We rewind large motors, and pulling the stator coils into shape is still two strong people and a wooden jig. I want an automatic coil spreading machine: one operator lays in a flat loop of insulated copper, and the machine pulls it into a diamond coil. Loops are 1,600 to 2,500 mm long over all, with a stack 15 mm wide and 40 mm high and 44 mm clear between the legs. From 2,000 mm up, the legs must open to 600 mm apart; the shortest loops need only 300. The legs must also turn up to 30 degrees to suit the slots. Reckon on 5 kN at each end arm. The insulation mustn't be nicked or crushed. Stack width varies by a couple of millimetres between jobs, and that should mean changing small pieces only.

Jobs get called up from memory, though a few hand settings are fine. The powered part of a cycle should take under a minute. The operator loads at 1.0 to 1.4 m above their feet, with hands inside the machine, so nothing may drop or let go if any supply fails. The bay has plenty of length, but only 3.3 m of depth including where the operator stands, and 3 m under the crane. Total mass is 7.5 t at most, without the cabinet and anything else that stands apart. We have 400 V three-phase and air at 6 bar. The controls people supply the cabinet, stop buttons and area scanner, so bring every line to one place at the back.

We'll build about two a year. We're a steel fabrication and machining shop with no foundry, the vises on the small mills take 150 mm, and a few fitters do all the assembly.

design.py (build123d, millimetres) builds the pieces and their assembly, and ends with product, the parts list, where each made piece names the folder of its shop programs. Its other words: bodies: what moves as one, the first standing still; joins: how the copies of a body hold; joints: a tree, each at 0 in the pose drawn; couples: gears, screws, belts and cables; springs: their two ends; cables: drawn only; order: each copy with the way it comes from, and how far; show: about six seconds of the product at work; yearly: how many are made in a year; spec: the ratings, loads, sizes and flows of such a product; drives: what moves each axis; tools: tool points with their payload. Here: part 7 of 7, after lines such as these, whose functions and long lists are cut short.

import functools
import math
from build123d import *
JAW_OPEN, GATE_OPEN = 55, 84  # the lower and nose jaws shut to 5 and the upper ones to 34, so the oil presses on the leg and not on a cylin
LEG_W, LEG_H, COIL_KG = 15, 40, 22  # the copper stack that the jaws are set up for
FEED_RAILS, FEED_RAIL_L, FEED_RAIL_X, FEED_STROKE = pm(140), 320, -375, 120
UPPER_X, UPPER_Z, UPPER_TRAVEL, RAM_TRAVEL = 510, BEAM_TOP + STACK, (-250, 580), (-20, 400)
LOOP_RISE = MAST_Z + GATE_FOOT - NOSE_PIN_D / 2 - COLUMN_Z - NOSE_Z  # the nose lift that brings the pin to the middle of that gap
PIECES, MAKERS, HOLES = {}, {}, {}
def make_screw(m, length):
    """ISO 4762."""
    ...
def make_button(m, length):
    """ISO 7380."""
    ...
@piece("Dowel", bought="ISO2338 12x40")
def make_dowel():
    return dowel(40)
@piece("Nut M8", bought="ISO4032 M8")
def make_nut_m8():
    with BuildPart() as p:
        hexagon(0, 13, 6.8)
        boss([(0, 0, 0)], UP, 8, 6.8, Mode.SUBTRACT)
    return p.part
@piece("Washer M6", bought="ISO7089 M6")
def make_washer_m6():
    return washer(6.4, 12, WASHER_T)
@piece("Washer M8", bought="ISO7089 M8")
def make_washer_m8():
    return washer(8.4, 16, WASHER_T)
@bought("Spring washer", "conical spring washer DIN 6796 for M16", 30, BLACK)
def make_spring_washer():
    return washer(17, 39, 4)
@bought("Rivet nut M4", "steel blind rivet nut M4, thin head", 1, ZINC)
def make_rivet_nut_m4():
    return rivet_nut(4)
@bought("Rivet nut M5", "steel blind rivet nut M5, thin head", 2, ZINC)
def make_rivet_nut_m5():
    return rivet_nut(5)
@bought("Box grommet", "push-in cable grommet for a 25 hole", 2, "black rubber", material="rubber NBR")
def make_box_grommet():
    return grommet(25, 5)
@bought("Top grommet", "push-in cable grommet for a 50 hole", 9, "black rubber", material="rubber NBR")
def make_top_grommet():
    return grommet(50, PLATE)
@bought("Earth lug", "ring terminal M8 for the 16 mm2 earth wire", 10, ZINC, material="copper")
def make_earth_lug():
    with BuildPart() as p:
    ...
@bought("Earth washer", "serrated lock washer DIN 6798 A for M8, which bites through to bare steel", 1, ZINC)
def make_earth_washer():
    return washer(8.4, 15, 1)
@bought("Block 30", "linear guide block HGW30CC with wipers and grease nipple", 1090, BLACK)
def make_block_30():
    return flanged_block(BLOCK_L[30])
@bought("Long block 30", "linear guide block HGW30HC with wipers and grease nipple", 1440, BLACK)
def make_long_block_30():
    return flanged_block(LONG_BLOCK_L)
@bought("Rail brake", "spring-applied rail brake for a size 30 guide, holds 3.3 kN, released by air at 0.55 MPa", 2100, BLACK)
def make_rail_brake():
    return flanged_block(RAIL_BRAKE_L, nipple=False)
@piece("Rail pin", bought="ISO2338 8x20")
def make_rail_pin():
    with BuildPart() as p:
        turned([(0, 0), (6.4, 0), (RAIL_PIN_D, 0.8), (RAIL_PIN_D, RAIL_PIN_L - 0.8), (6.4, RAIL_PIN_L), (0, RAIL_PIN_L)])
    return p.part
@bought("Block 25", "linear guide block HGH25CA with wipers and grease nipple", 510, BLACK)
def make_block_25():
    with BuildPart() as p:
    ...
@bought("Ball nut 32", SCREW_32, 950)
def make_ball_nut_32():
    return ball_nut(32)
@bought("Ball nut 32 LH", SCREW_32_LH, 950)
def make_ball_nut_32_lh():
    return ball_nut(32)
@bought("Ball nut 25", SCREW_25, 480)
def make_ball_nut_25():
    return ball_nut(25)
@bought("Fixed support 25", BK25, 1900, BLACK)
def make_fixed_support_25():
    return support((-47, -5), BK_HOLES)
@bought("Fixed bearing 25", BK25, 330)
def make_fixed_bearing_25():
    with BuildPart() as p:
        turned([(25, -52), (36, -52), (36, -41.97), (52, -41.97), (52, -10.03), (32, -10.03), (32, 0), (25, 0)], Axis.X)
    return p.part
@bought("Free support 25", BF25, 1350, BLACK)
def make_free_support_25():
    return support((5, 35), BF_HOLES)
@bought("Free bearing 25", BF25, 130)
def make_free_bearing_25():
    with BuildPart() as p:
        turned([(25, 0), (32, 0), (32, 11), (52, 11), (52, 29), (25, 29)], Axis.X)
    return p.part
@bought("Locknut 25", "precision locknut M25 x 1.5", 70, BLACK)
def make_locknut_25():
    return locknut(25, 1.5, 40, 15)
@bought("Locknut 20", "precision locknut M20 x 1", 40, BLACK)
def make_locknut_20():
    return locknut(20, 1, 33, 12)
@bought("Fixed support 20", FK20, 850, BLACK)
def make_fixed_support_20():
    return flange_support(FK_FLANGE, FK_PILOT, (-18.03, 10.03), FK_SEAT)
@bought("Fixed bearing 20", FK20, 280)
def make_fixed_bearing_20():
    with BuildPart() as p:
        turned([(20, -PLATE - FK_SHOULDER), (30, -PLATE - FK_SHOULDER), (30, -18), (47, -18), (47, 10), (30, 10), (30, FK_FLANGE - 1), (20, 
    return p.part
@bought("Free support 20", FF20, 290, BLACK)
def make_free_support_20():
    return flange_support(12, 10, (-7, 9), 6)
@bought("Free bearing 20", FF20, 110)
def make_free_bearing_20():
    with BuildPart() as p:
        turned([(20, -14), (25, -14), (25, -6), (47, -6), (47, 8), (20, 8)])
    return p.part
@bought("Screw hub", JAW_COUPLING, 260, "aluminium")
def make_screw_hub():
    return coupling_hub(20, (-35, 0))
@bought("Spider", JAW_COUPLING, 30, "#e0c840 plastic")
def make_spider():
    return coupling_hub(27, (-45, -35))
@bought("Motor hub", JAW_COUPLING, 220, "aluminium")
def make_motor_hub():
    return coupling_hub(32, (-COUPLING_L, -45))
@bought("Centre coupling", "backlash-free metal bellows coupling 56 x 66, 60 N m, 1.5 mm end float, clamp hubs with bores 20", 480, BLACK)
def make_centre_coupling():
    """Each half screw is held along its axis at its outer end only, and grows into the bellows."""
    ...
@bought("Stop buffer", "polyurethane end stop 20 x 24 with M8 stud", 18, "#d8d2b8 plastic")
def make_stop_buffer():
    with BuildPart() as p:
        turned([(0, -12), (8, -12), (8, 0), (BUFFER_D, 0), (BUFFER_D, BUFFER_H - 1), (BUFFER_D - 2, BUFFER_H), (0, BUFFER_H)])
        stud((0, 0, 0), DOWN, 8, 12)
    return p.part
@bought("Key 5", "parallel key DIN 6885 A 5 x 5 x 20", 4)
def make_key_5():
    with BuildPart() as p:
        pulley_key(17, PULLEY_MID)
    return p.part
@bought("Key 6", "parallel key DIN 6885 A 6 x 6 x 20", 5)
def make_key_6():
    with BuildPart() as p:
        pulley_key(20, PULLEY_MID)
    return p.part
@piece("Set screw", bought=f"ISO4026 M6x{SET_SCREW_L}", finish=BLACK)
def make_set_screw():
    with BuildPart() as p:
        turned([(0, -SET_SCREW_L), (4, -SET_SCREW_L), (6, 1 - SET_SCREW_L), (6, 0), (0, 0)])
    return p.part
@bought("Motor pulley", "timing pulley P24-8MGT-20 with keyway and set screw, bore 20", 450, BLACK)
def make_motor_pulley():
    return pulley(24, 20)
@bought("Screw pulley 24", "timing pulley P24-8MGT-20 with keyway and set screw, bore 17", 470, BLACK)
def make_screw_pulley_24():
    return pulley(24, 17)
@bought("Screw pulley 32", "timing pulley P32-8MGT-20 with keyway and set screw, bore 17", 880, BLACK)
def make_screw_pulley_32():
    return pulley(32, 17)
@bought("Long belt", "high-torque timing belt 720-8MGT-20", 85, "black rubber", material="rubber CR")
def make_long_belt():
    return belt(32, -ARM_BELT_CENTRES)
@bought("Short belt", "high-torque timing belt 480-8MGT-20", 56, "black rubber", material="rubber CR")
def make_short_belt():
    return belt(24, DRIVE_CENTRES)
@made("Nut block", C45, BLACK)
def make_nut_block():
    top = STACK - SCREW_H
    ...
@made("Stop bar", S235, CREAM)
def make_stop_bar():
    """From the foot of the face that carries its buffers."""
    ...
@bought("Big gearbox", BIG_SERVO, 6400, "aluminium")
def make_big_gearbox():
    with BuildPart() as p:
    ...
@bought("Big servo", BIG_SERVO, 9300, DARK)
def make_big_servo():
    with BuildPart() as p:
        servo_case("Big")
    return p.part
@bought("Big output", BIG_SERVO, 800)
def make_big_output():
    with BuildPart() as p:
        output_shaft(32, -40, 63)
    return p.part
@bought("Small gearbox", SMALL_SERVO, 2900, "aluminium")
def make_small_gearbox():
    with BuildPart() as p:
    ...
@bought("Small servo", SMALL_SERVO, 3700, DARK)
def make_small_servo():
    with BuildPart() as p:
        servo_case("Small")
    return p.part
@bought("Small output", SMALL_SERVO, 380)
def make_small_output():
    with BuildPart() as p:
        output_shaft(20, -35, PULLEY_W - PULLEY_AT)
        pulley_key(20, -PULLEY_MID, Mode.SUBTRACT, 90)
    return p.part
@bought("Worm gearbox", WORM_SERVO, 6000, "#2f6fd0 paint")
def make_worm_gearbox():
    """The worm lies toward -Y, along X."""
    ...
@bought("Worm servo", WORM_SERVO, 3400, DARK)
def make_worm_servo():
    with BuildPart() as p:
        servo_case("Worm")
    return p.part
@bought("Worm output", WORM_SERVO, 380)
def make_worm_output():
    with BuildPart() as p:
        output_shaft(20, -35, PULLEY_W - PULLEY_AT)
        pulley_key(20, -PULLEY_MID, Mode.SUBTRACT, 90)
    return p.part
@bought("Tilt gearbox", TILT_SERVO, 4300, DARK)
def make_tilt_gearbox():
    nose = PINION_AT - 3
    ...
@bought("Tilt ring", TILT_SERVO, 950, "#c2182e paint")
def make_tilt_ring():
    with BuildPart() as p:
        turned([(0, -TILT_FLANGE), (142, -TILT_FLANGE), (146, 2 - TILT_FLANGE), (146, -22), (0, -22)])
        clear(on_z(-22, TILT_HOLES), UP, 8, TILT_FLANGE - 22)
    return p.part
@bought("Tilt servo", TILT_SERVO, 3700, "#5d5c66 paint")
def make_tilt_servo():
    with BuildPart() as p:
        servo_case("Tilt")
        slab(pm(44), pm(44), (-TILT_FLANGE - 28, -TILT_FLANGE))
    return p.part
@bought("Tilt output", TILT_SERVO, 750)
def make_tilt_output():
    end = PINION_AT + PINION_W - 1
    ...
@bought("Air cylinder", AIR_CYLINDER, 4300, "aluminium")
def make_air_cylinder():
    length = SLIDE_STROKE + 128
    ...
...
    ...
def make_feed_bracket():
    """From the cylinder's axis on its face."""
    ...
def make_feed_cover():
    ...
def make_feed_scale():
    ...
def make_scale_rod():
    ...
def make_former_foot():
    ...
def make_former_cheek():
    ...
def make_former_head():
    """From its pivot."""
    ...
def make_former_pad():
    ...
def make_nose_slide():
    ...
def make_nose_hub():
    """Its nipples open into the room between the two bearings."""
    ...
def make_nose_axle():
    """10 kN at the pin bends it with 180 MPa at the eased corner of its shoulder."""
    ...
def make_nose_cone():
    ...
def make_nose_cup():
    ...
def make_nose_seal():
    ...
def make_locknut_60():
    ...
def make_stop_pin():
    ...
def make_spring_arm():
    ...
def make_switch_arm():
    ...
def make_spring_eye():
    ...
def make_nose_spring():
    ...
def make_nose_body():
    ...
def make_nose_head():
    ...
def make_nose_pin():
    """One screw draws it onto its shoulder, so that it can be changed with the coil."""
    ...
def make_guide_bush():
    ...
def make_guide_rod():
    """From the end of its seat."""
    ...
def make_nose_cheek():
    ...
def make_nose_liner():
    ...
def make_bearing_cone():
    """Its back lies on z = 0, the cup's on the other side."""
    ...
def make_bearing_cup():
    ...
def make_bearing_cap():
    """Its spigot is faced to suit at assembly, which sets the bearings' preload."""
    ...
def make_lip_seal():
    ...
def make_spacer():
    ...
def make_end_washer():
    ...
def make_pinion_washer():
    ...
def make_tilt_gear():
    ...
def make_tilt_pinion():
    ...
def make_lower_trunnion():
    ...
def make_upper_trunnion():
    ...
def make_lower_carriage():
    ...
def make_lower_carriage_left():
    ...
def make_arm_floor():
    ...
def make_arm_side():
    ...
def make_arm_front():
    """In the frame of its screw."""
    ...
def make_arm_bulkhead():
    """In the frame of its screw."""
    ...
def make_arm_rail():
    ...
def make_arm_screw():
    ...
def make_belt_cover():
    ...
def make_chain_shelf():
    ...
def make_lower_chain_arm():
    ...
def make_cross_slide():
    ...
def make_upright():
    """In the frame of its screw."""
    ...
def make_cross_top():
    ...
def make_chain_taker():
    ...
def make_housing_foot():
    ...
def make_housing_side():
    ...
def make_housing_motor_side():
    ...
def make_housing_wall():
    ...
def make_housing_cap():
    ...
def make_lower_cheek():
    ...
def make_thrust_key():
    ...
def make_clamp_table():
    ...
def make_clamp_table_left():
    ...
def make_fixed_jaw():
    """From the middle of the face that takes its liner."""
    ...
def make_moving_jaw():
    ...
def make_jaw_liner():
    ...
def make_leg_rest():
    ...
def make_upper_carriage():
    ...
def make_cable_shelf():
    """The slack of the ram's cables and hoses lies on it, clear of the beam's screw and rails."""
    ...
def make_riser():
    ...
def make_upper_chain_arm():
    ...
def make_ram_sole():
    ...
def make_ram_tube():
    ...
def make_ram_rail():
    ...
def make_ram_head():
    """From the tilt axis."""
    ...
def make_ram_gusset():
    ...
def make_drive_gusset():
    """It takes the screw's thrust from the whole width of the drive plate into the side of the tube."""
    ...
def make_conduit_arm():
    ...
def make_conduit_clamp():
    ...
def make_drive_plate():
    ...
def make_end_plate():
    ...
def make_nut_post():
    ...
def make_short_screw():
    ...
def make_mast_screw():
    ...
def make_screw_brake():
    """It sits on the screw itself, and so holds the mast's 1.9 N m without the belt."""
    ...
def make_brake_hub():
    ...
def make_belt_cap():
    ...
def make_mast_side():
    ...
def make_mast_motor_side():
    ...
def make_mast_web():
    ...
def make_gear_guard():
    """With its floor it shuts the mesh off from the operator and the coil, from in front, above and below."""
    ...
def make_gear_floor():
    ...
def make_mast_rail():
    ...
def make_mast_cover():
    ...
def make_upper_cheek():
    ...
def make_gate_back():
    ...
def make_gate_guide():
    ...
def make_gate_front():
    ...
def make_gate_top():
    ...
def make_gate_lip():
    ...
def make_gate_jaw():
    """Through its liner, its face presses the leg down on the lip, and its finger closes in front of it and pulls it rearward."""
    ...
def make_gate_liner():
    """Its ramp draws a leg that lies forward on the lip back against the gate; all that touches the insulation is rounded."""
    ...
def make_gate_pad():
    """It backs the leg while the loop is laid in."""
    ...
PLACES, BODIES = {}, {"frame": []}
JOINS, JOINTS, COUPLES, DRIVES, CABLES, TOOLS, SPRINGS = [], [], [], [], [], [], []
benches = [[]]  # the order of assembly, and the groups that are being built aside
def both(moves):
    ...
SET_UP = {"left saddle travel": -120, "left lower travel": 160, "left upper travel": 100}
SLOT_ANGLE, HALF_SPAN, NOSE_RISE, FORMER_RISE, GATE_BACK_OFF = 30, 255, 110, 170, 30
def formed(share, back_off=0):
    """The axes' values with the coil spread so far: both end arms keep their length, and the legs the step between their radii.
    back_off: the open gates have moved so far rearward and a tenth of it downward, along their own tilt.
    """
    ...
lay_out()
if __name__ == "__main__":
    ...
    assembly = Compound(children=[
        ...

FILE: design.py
        *[at * make_hood_side() for at in PLACES["Hood side"]],  # Hood side
        *[at * make_hood_back() for at in PLACES["Hood back"]],  # Hood back
        *[at * make_type_plate() for at in PLACES["Type plate"]],  # Type plate
        *[at * make_maker_plate() for at in PLACES["Maker plate"]],  # Maker plate
        *[at * make_side_duct() for at in PLACES["Side duct"]],  # Side duct
        *[at * make_side_duct_left() for at in PLACES["Side duct left"]],  # Side duct left
        *[at * make_junction_box() for at in PLACES["Junction box"]],  # Junction box
        *[at * make_junction_lid() for at in PLACES["Junction lid"]],  # Junction lid
        *[at * make_sensor_board() for at in PLACES["Sensor board"]],  # Sensor board
        *[at * make_chain_arm_plate() for at in PLACES["Chain arm plate"]],  # Chain arm plate
        *[at * make_chain_arm() for at in PLACES["Chain arm"]],  # Chain arm
        *[at * make_carriage_plate() for at in PLACES["Carriage plate"]],  # Carriage plate
        *[at * make_carriage_plate_left() for at in PLACES["Carriage plate left"]],  # Carriage plate left
        *[at * make_table() for at in PLACES["Table"]],  # Table
        *[at * make_switch_flag() for at in PLACES["Switch flag"]],  # Switch flag
        *[at * make_table_gusset() for at in PLACES["Table gusset"]],  # Table gusset
        *[at * make_table_rib() for at in PLACES["Table rib"]],  # Table rib
        *[at * make_table_end_rib() for at in PLACES["Table end rib"]],  # Table end rib
        *[at * make_table_nose() for at in PLACES["Table nose"]],  # Table nose
        *[at * make_feed_rail() for at in PLACES["Feed rail"]],  # Feed rail
        *[at * make_feed_slide() for at in PLACES["Feed slide"]],  # Feed slide
        *[at * make_feed_slide_left() for at in PLACES["Feed slide left"]],  # Feed slide left
        *[at * make_feed_bracket() for at in PLACES["Feed bracket"]],  # Feed bracket
        *[at * make_feed_cover() for at in PLACES["Feed cover"]],  # Feed cover

        *[at * make_feed_scale() for at in PLACES["Feed scale"]],  # Feed scale
        *[at * make_scale_rod() for at in PLACES["Scale rod"]],  # Scale rod
        *[at * make_former_foot() for at in PLACES["Former foot"]],  # Former foot
        *[at * make_former_cheek() for at in PLACES["Former cheek"]],  # Former cheek
        *[at * make_former_head() for at in PLACES["Former head"]],  # Former head
        *[at * make_former_pad() for at in PLACES["Former pad"]],  # Former pad
        *[at * make_nose_slide() for at in PLACES["Nose slide"]],  # Nose slide
        *[at * make_nose_hub() for at in PLACES["Nose hub"]],  # Nose hub
        *[at * make_nose_axle() for at in PLACES["Nose axle"]],  # Nose axle
        *[at * make_nose_cone() for at in PLACES["Nose cone"]],  # Nose cone
        *[at * make_nose_cup() for at in PLACES["Nose cup"]],  # Nose cup
        *[at * make_nose_seal() for at in PLACES["Nose seal"]],  # Nose seal
        *[at * make_locknut_60() for at in PLACES["Locknut 60"]],  # Locknut 60
        *[at * make_stop_pin() for at in PLACES["Stop pin"]],  # Stop pin
        *[at * make_spring_arm() for at in PLACES["Spring arm"]],  # Spring arm
        *[at * make_switch_arm() for at in PLACES["Switch arm"]],  # Switch arm
        *[at * make_spring_eye() for at in PLACES["Spring eye"]],  # Spring eye
        *[at * make_nose_spring() for at in PLACES["Nose spring"]],  # Nose spring
        *[at * make_nose_body() for at in PLACES["Nose body"]],  # Nose body
        *[at * make_nose_head() for at in PLACES["Nose head"]],  # Nose head
        *[at * make_nose_pin() for at in PLACES["Nose pin"]],  # Nose pin
        *[at * make_guide_bush() for at in PLACES["Guide bush"]],  # Guide bush
        *[at * make_guide_rod() for at in PLACES["Guide rod"]],  # Guide rod
        *[at * make_nose_cheek() for at in PLACES["Nose cheek"]],  # Nose cheek
        *[at * make_nose_liner() for at in PLACES["Nose liner"]],  # Nose liner
        *[at * make_bearing_cone() for at in PLACES["Bearing cone"]],  # Bearing cone
        *[at * make_bearing_cup() for at in PLACES["Bearing cup"]],  # Bearing cup
        *[at * make_bearing_cap() for at in PLACES["Bearing cap"]],  # Bearing cap
        *[at * make_lip_seal() for at in PLACES["Lip seal"]],  # Lip seal
        *[at * make_spacer() for at in PLACES["Spacer"]],  # Spacer
        *[at * make_end_washer() for at in PLACES["End washer"]],  # End washer
        *[at * make_pinion_washer() for at in PLACES["Pinion washer"]],  # Pinion washer
        *[at * make_tilt_gear() for at in PLACES["Tilt gear"]],  # Tilt gear
        *[at * make_tilt_pinion() for at in PLACES["Tilt pinion"]],  # Tilt pinion
        *[at * make_lower_trunnion() for at in PLACES["Lower trunnion"]],  # Lower trunnion
        *[at * make_upper_trunnion() for at in PLACES["Upper trunnion"]],  # Upper trunnion
        *[at * make_lower_carriage() for at in PLACES["Lower carriage"]],  # Lower carriage
        *[at * make_lower_carriage_left() for at in PLACES["Lower carriage left"]],  # Lower carriage left
        *[at * make_arm_floor() for at in PLACES["Arm floor"]],  # Arm floor
        *[at * make_arm_side() for at in PLACES["Arm side"]],  # Arm side
        *[at * make_arm_front() for at in PLACES["Arm front"]],  # Arm front
        *[at * make_arm_bulkhead() for at in PLACES["Arm bulkhead"]],  # Arm bulkhead
        *[at * make_arm_rail() for at in PLACES["Arm rail"]],  # Arm rail
        *[at * make_arm_screw() for at in PLACES["Arm screw"]],  # Arm screw
        *[at * make_belt_cover() for at in PLACES["Belt cover"]],  # Belt cover
        *[at * make_chain_shelf() for at in PLACES["Chain shelf"]],  # Chain shelf
        *[at * make_lower_chain_arm() for at in PLACES["Lower chain arm"]],  # Lower chain arm
        *[at * make_cross_slide() for at in PLACES["Cross slide"]],  # Cross slide
        *[at * make_upright() for at in PLACES["Upright"]],  # Upright
        *[at * make_cross_top() for at in PLACES["Cross top"]],  # Cross top
        *[at * make_chain_taker() for at in PLACES["Chain taker"]],  # Chain taker
        *[at * make_housing_foot() for at in PLACES["Housing foot"]],  # Housing foot
        *[at * make_housing_side() for at in PLACES["Housing side"]],  # Housing side
        *[at * make_housing_motor_side() for at in PLACES["Housing motor side"]],  # Housing motor side
        *[at * make_housing_wall() for at in PLACES["Housing wall"]],  # Housing wall
        *[at * make_housing_cap() for at in PLACES["Housing cap"]],  # Housing cap
        *[at * make_lower_cheek() for at in PLACES["Lower cheek"]],  # Lower cheek
        *[at * make_thrust_key() for at in PLACES["Thrust key"]],  # Thrust key
        *[at * make_clamp_table() for at in PLACES["Clamp table"]],  # Clamp table
        *[at * make_clamp_table_left() for at in PLACES["Clamp table left"]],  # Clamp table left
        *[at * make_fixed_jaw() for at in PLACES["Fixed jaw"]],  # Fixed jaw
        *[at * make_moving_jaw() for at in PLACES["Moving jaw"]],  # Moving jaw
        *[at * make_jaw_liner() for at in PLACES["Jaw liner"]],  # Jaw liner
        *[at * make_leg_rest() for at in PLACES["Leg rest"]],  # Leg rest
        *[at * make_upper_carriage() for at in PLACES["Upper carriage"]],  # Upper carriage
        *[at * make_cable_shelf() for at in PLACES["Cable shelf"]],  # Cable shelf
        *[at * make_riser() for at in PLACES["Riser"]],  # Riser
        *[at * make_upper_chain_arm() for at in PLACES["Upper chain arm"]],  # Upper chain arm
        *[at * make_ram_sole() for at in PLACES["Ram sole"]],  # Ram sole
        *[at * make_ram_tube() for at in PLACES["Ram tube"]],  # Ram tube
        *[at * make_ram_rail() for at in PLACES["Ram rail"]],  # Ram rail
        *[at * make_ram_head() for at in PLACES["Ram head"]],  # Ram head
        *[at * make_ram_gusset() for at in PLACES["Ram gusset"]],  # Ram gusset
        *[at * make_drive_gusset() for at in PLACES["Drive gusset"]],  # Drive gusset
        *[at * make_conduit_arm() for at in PLACES["Conduit arm"]],  # Conduit arm
        *[at * make_conduit_clamp() for at in PLACES["Conduit clamp"]],  # Conduit clamp
        *[at * make_drive_plate() for at in PLACES["Drive plate"]],  # Drive plate
        *[at * make_end_plate() for at in PLACES["End plate"]],  # End plate
        *[at * make_nut_post() for at in PLACES["Nut post"]],  # Nut post
        *[at * make_short_screw() for at in PLACES["Short screw"]],  # Short screw
        *[at * make_mast_screw() for at in PLACES["Mast screw"]],  # Mast screw
        *[at * make_screw_brake() for at in PLACES["Screw brake"]],  # Screw brake
        *[at * make_brake_hub() for at in PLACES["Brake hub"]],  # Brake hub
        *[at * make_belt_cap() for at in PLACES["Belt cap"]],  # Belt cap
        *[at * make_mast_side() for at in PLACES["Mast side"]],  # Mast side
        *[at * make_mast_motor_side() for at in PLACES["Mast motor side"]],  # Mast motor side
        *[at * make_mast_web() for at in PLACES["Mast web"]],  # Mast web
        *[at * make_gear_guard() for at in PLACES["Gear guard"]],  # Gear guard
        *[at * make_gear_floor() for at in PLACES["Gear floor"]],  # Gear floor
        *[at * make_mast_rail() for at in PLACES["Mast rail"]],  # Mast rail
        *[at * make_mast_cover() for at in PLACES["Mast cover"]],  # Mast cover
        *[at * make_upper_cheek() for at in PLACES["Upper cheek"]],  # Upper cheek
        *[at * make_gate_back() for at in PLACES["Gate back"]],  # Gate back
        *[at * make_gate_guide() for at in PLACES["Gate guide"]],  # Gate guide
        *[at * make_gate_front() for at in PLACES["Gate front"]],  # Gate front
        *[at * make_gate_top() for at in PLACES["Gate top"]],  # Gate top
        *[at * make_gate_lip() for at in PLACES["Gate lip"]],  # Gate lip
        *[at * make_gate_jaw() for at in PLACES["Gate jaw"]],  # Gate jaw
        *[at * make_gate_liner() for at in PLACES["Gate liner"]],  # Gate liner
        *[at * make_gate_pad() for at in PLACES["Gate pad"]],  # Gate pad
        *[at * make_button(4, 8) for at in PLACES["Button M4x8"]],  # Button M4x8
        *[at * make_button(4, 10) for at in PLACES["Button M4x10"]],  # Button M4x10
        *[at * make_button(4, 12) for at in PLACES["Button M4x12"]],  # Button M4x12
        *[at * make_button(5, 10) for at in PLACES["Button M5x10"]],  # Button M5x10
        *[at * make_button(5, 12) for at in PLACES["Button M5x12"]],  # Button M5x12
        *[at * make_button(5, 16) for at in PLACES["Button M5x16"]],  # Button M5x16
        *[at * make_button(6, 12) for at in PLACES["Button M6x12"]],  # Button M6x12
        *[at * make_screw(3, 6) for at in PLACES["Screw M3x6"]],  # Screw M3x6
        *[at * make_screw(4, 10) for at in PLACES["Screw M4x10"]],  # Screw M4x10
        *[at * make_screw(4, 12) for at in PLACES["Screw M4x12"]],  # Screw M4x12
        *[at * make_screw(4, 16) for at in PLACES["Screw M4x16"]],  # Screw M4x16
        *[at * make_screw(5, 8) for at in PLACES["Screw M5x8"]],  # Screw M5x8
        *[at * make_screw(5, 16) for at in PLACES["Screw M5x16"]],  # Screw M5x16
        *[at * make_screw(5, 30) for at in PLACES["Screw M5x30"]],  # Screw M5x30
        *[at * make_screw(5, 35) for at in PLACES["Screw M5x35"]],  # Screw M5x35
        *[at * make_screw(6, 20) for at in PLACES["Screw M6x20"]],  # Screw M6x20
        *[at * make_screw(6, 22) for at in PLACES["Screw M6x22"]],  # Screw M6x22
        *[at * make_screw(6, 25) for at in PLACES["Screw M6x25"]],  # Screw M6x25
        *[at * make_screw(6, 30) for at in PLACES["Screw M6x30"]],  # Screw M6x30
        *[at * make_screw(6, 35) for at in PLACES["Screw M6x35"]],  # Screw M6x35
        *[at * make_screw(6, 40) for at in PLACES["Screw M6x40"]],  # Screw M6x40
        *[at * make_screw(6, 55) for at in PLACES["Screw M6x55"]],  # Screw M6x55
        *[at * make_screw(6, 60) for at in PLACES["Screw M6x60"]],  # Screw M6x60
        *[at * make_screw(6, 65) for at in PLACES["Screw M6x65"]],  # Screw M6x65
        *[at * make_screw(8, 16) for at in PLACES["Screw M8x16"]],  # Screw M8x16
        *[at * make_screw(8, 22) for at in PLACES["Screw M8x22"]],  # Screw M8x22
        *[at * make_screw(8, 25) for at in PLACES["Screw M8x25"]],  # Screw M8x25
        *[at * make_screw(8, 30) for at in PLACES["Screw M8x30"]],  # Screw M8x30
        *[at * make_screw(8, 35) for at in PLACES["Screw M8x35"]],  # Screw M8x35
        *[at * make_screw(8, 45) for at in PLACES["Screw M8x45"]],  # Screw M8x45
        *[at * make_screw(8, 50) for at in PLACES["Screw M8x50"]],  # Screw M8x50
        *[at * make_screw(8, 55) for at in PLACES["Screw M8x55"]],  # Screw M8x55
        *[at * make_screw(8, 60) for at in PLACES["Screw M8x60"]],  # Screw M8x60
        *[at * make_screw(8, 65) for at in PLACES["Screw M8x65"]],  # Screw M8x65
        *[at * make_screw(8, 70) for at in PLACES["Screw M8x70"]],  # Screw M8x70
        *[at * make_screw(8, 75) for at in PLACES["Screw M8x75"]],  # Screw M8x75
        *[at * make_screw(10, 25) for at in PLACES["Screw M10x25"]],  # Screw M10x25
        *[at * make_screw(10, 30) for at in PLACES["Screw M10x30"]],  # Screw M10x30
        *[at * make_screw(10, 35) for at in PLACES["Screw M10x35"]],  # Screw M10x35
        *[at * make_screw(10, 40) for at in PLACES["Screw M10x40"]],  # Screw M10x40
        *[at * make_screw(10, 60) for at in PLACES["Screw M10x60"]],  # Screw M10x60
        *[at * make_screw(10, 75) for at in PLACES["Screw M10x75"]],  # Screw M10x75
        *[at * make_screw(10, 80) for at in PLACES["Screw M10x80"]],  # Screw M10x80
        *[at * make_screw(12, 25) for at in PLACES["Screw M12x25"]],  # Screw M12x25
        *[at * make_screw(12, 30) for at in PLACES["Screw M12x30"]],  # Screw M12x30
        *[at * make_screw(12, 35) for at in PLACES["Screw M12x35"]],  # Screw M12x35
        *[at * make_screw(12, 40) for at in PLACES["Screw M12x40"]],  # Screw M12x40
        *[at * make_screw(12, 45) for at in PLACES["Screw M12x45"]],  # Screw M12x45
        *[at * make_screw(12, 70) for at in PLACES["Screw M12x70"]],  # Screw M12x70
        *[at * make_screw(12, 100) for at in PLACES["Screw M12x100"]],  # Screw M12x100
        *[at * make_screw(16, 40) for at in PLACES["Screw M16x40"]],  # Screw M16x40
        *[at * make_screw(16, 45) for at in PLACES["Screw M16x45"]],  # Screw M16x45
        *[at * make_screw(16, 60) for at in PLACES["Screw M16x60"]],  # Screw M16x60
    ])


product = {
    "name": "SW-SP-2500-1 automatic coil spreading machine",
    "yearly": 2,
    "pieces": {name: entry for name, entry in PIECES.items() if name in PLACES},
    "bodies": BODIES, "joins": JOINS, "joints": JOINTS, "couples": COUPLES, "springs": SPRINGS, "tools": TOOLS, "order": benches[0],
    # The servo drives limit each screw's thrust to 10 kN, and that of the spreading screws and the nose lifts to 5 kN. A tilt holds the design coil's 5 kN at its rated torque, and 10 kN at its peak.
    "drives": DRIVES,
    # The cabinet and the hydraulic power unit stand apart; everything ends at the sockets and couplings of the connector plate.
    # 400 V, 17 power sockets: 17 servo drives in the cabinet, each with its own fuse and overload trip, its own keyed socket, and one screened hybrid cable to its motor
    #   for phases, earth, 24 V brake and absolute encoder: 7 x 1.5 kW (3.5 A, 10 A peak, 1.5 mm2) and 10 x 0.75 kW (2 A, 6 A peak, 1 mm2).
    #   A 16 mm2 earth wire from a socket of its own bonds the bed at its own stud; each moving assembly is bonded by the earth core of a motor on it.
    # 24 V 5 A, signal socket, from the cabinet's fused supply: 21 home and limit switches, 2 feed scales and 2 column slide sensors to the controller's inputs (the
    #   switches and scale of each column through its sensor board); 6 air solenoids of 0.1 A and 2 mast screw brakes of 0.85 A from its outputs.
    # Oil at 8 MPa, 20 hose sockets: two hoses from the power unit's valves to each of 8 cylinders, and gauge lines from the lower jaws to its pressure switches.
    # Air at 0.6 MPa, 1 hose socket: regulator, lubricator, valves, two tubes to each column slide and one to its rail brake. The slide yields as the coil shortens,
    #   and its brake is set before a jaw opens.
    # Stop: the two-channel buttons and the area scanner, which belong to the cabinet, drop the safety relay, which takes the torque off all drives, sets the brakes of
    #   all 17 motors, of the mast screws and of the column slides, and centres the valves; the check valves keep the jaws shut and the formers in place.
    #   A mast drive that loses its load, as it does when its belt fails, sets the screw's brake too.
    "cables": CABLES,

    "show": [
        {"move": {**SET_UP, **both({"nose lift": LOOP_RISE})}, "seconds": 1},
        {"move": both({"nose jaw": JAW_OPEN - LEG_W, "lower jaw": JAW_OPEN - LEG_W, "upper jaw": GATE_OPEN - LEG_H}), "seconds": 0.5},
        *[{"move": formed(share), "seconds": 0.4, "steady": True} for share in (0.25, 0.5, 0.75, 0.9, 1)],
        {"move": both({"former lift": FORMER_RISE, "former feed": -FEED_STROKE}), "seconds": 0.8},
        {"move": both({"former lift": 0, "former feed": 0, "nose jaw": 0, "lower jaw": 0, "upper jaw": 0}), "seconds": 0.6},
        {"move": formed(1, GATE_BACK_OFF), "seconds": 0.3},
        {"move": both({"upper spread": RAM_TRAVEL[1] - 10}), "seconds": 0.3},
        {"move": both({"upper lift": 220}), "seconds": 0.5},
        {"move": {**both({"lower spread": 0, "upper spread": 0, "lower tilt": 0, "upper tilt": 0, "column slide": 0, "nose lift": 0}), **dict.fromkeys(SET_UP, 0)}, "seconds": 1},
        {"move": both({"upper lift": 0}), "seconds": 0.4},
    ],
    "spec": {"grams": 6_800_000, "volts": 400},
}
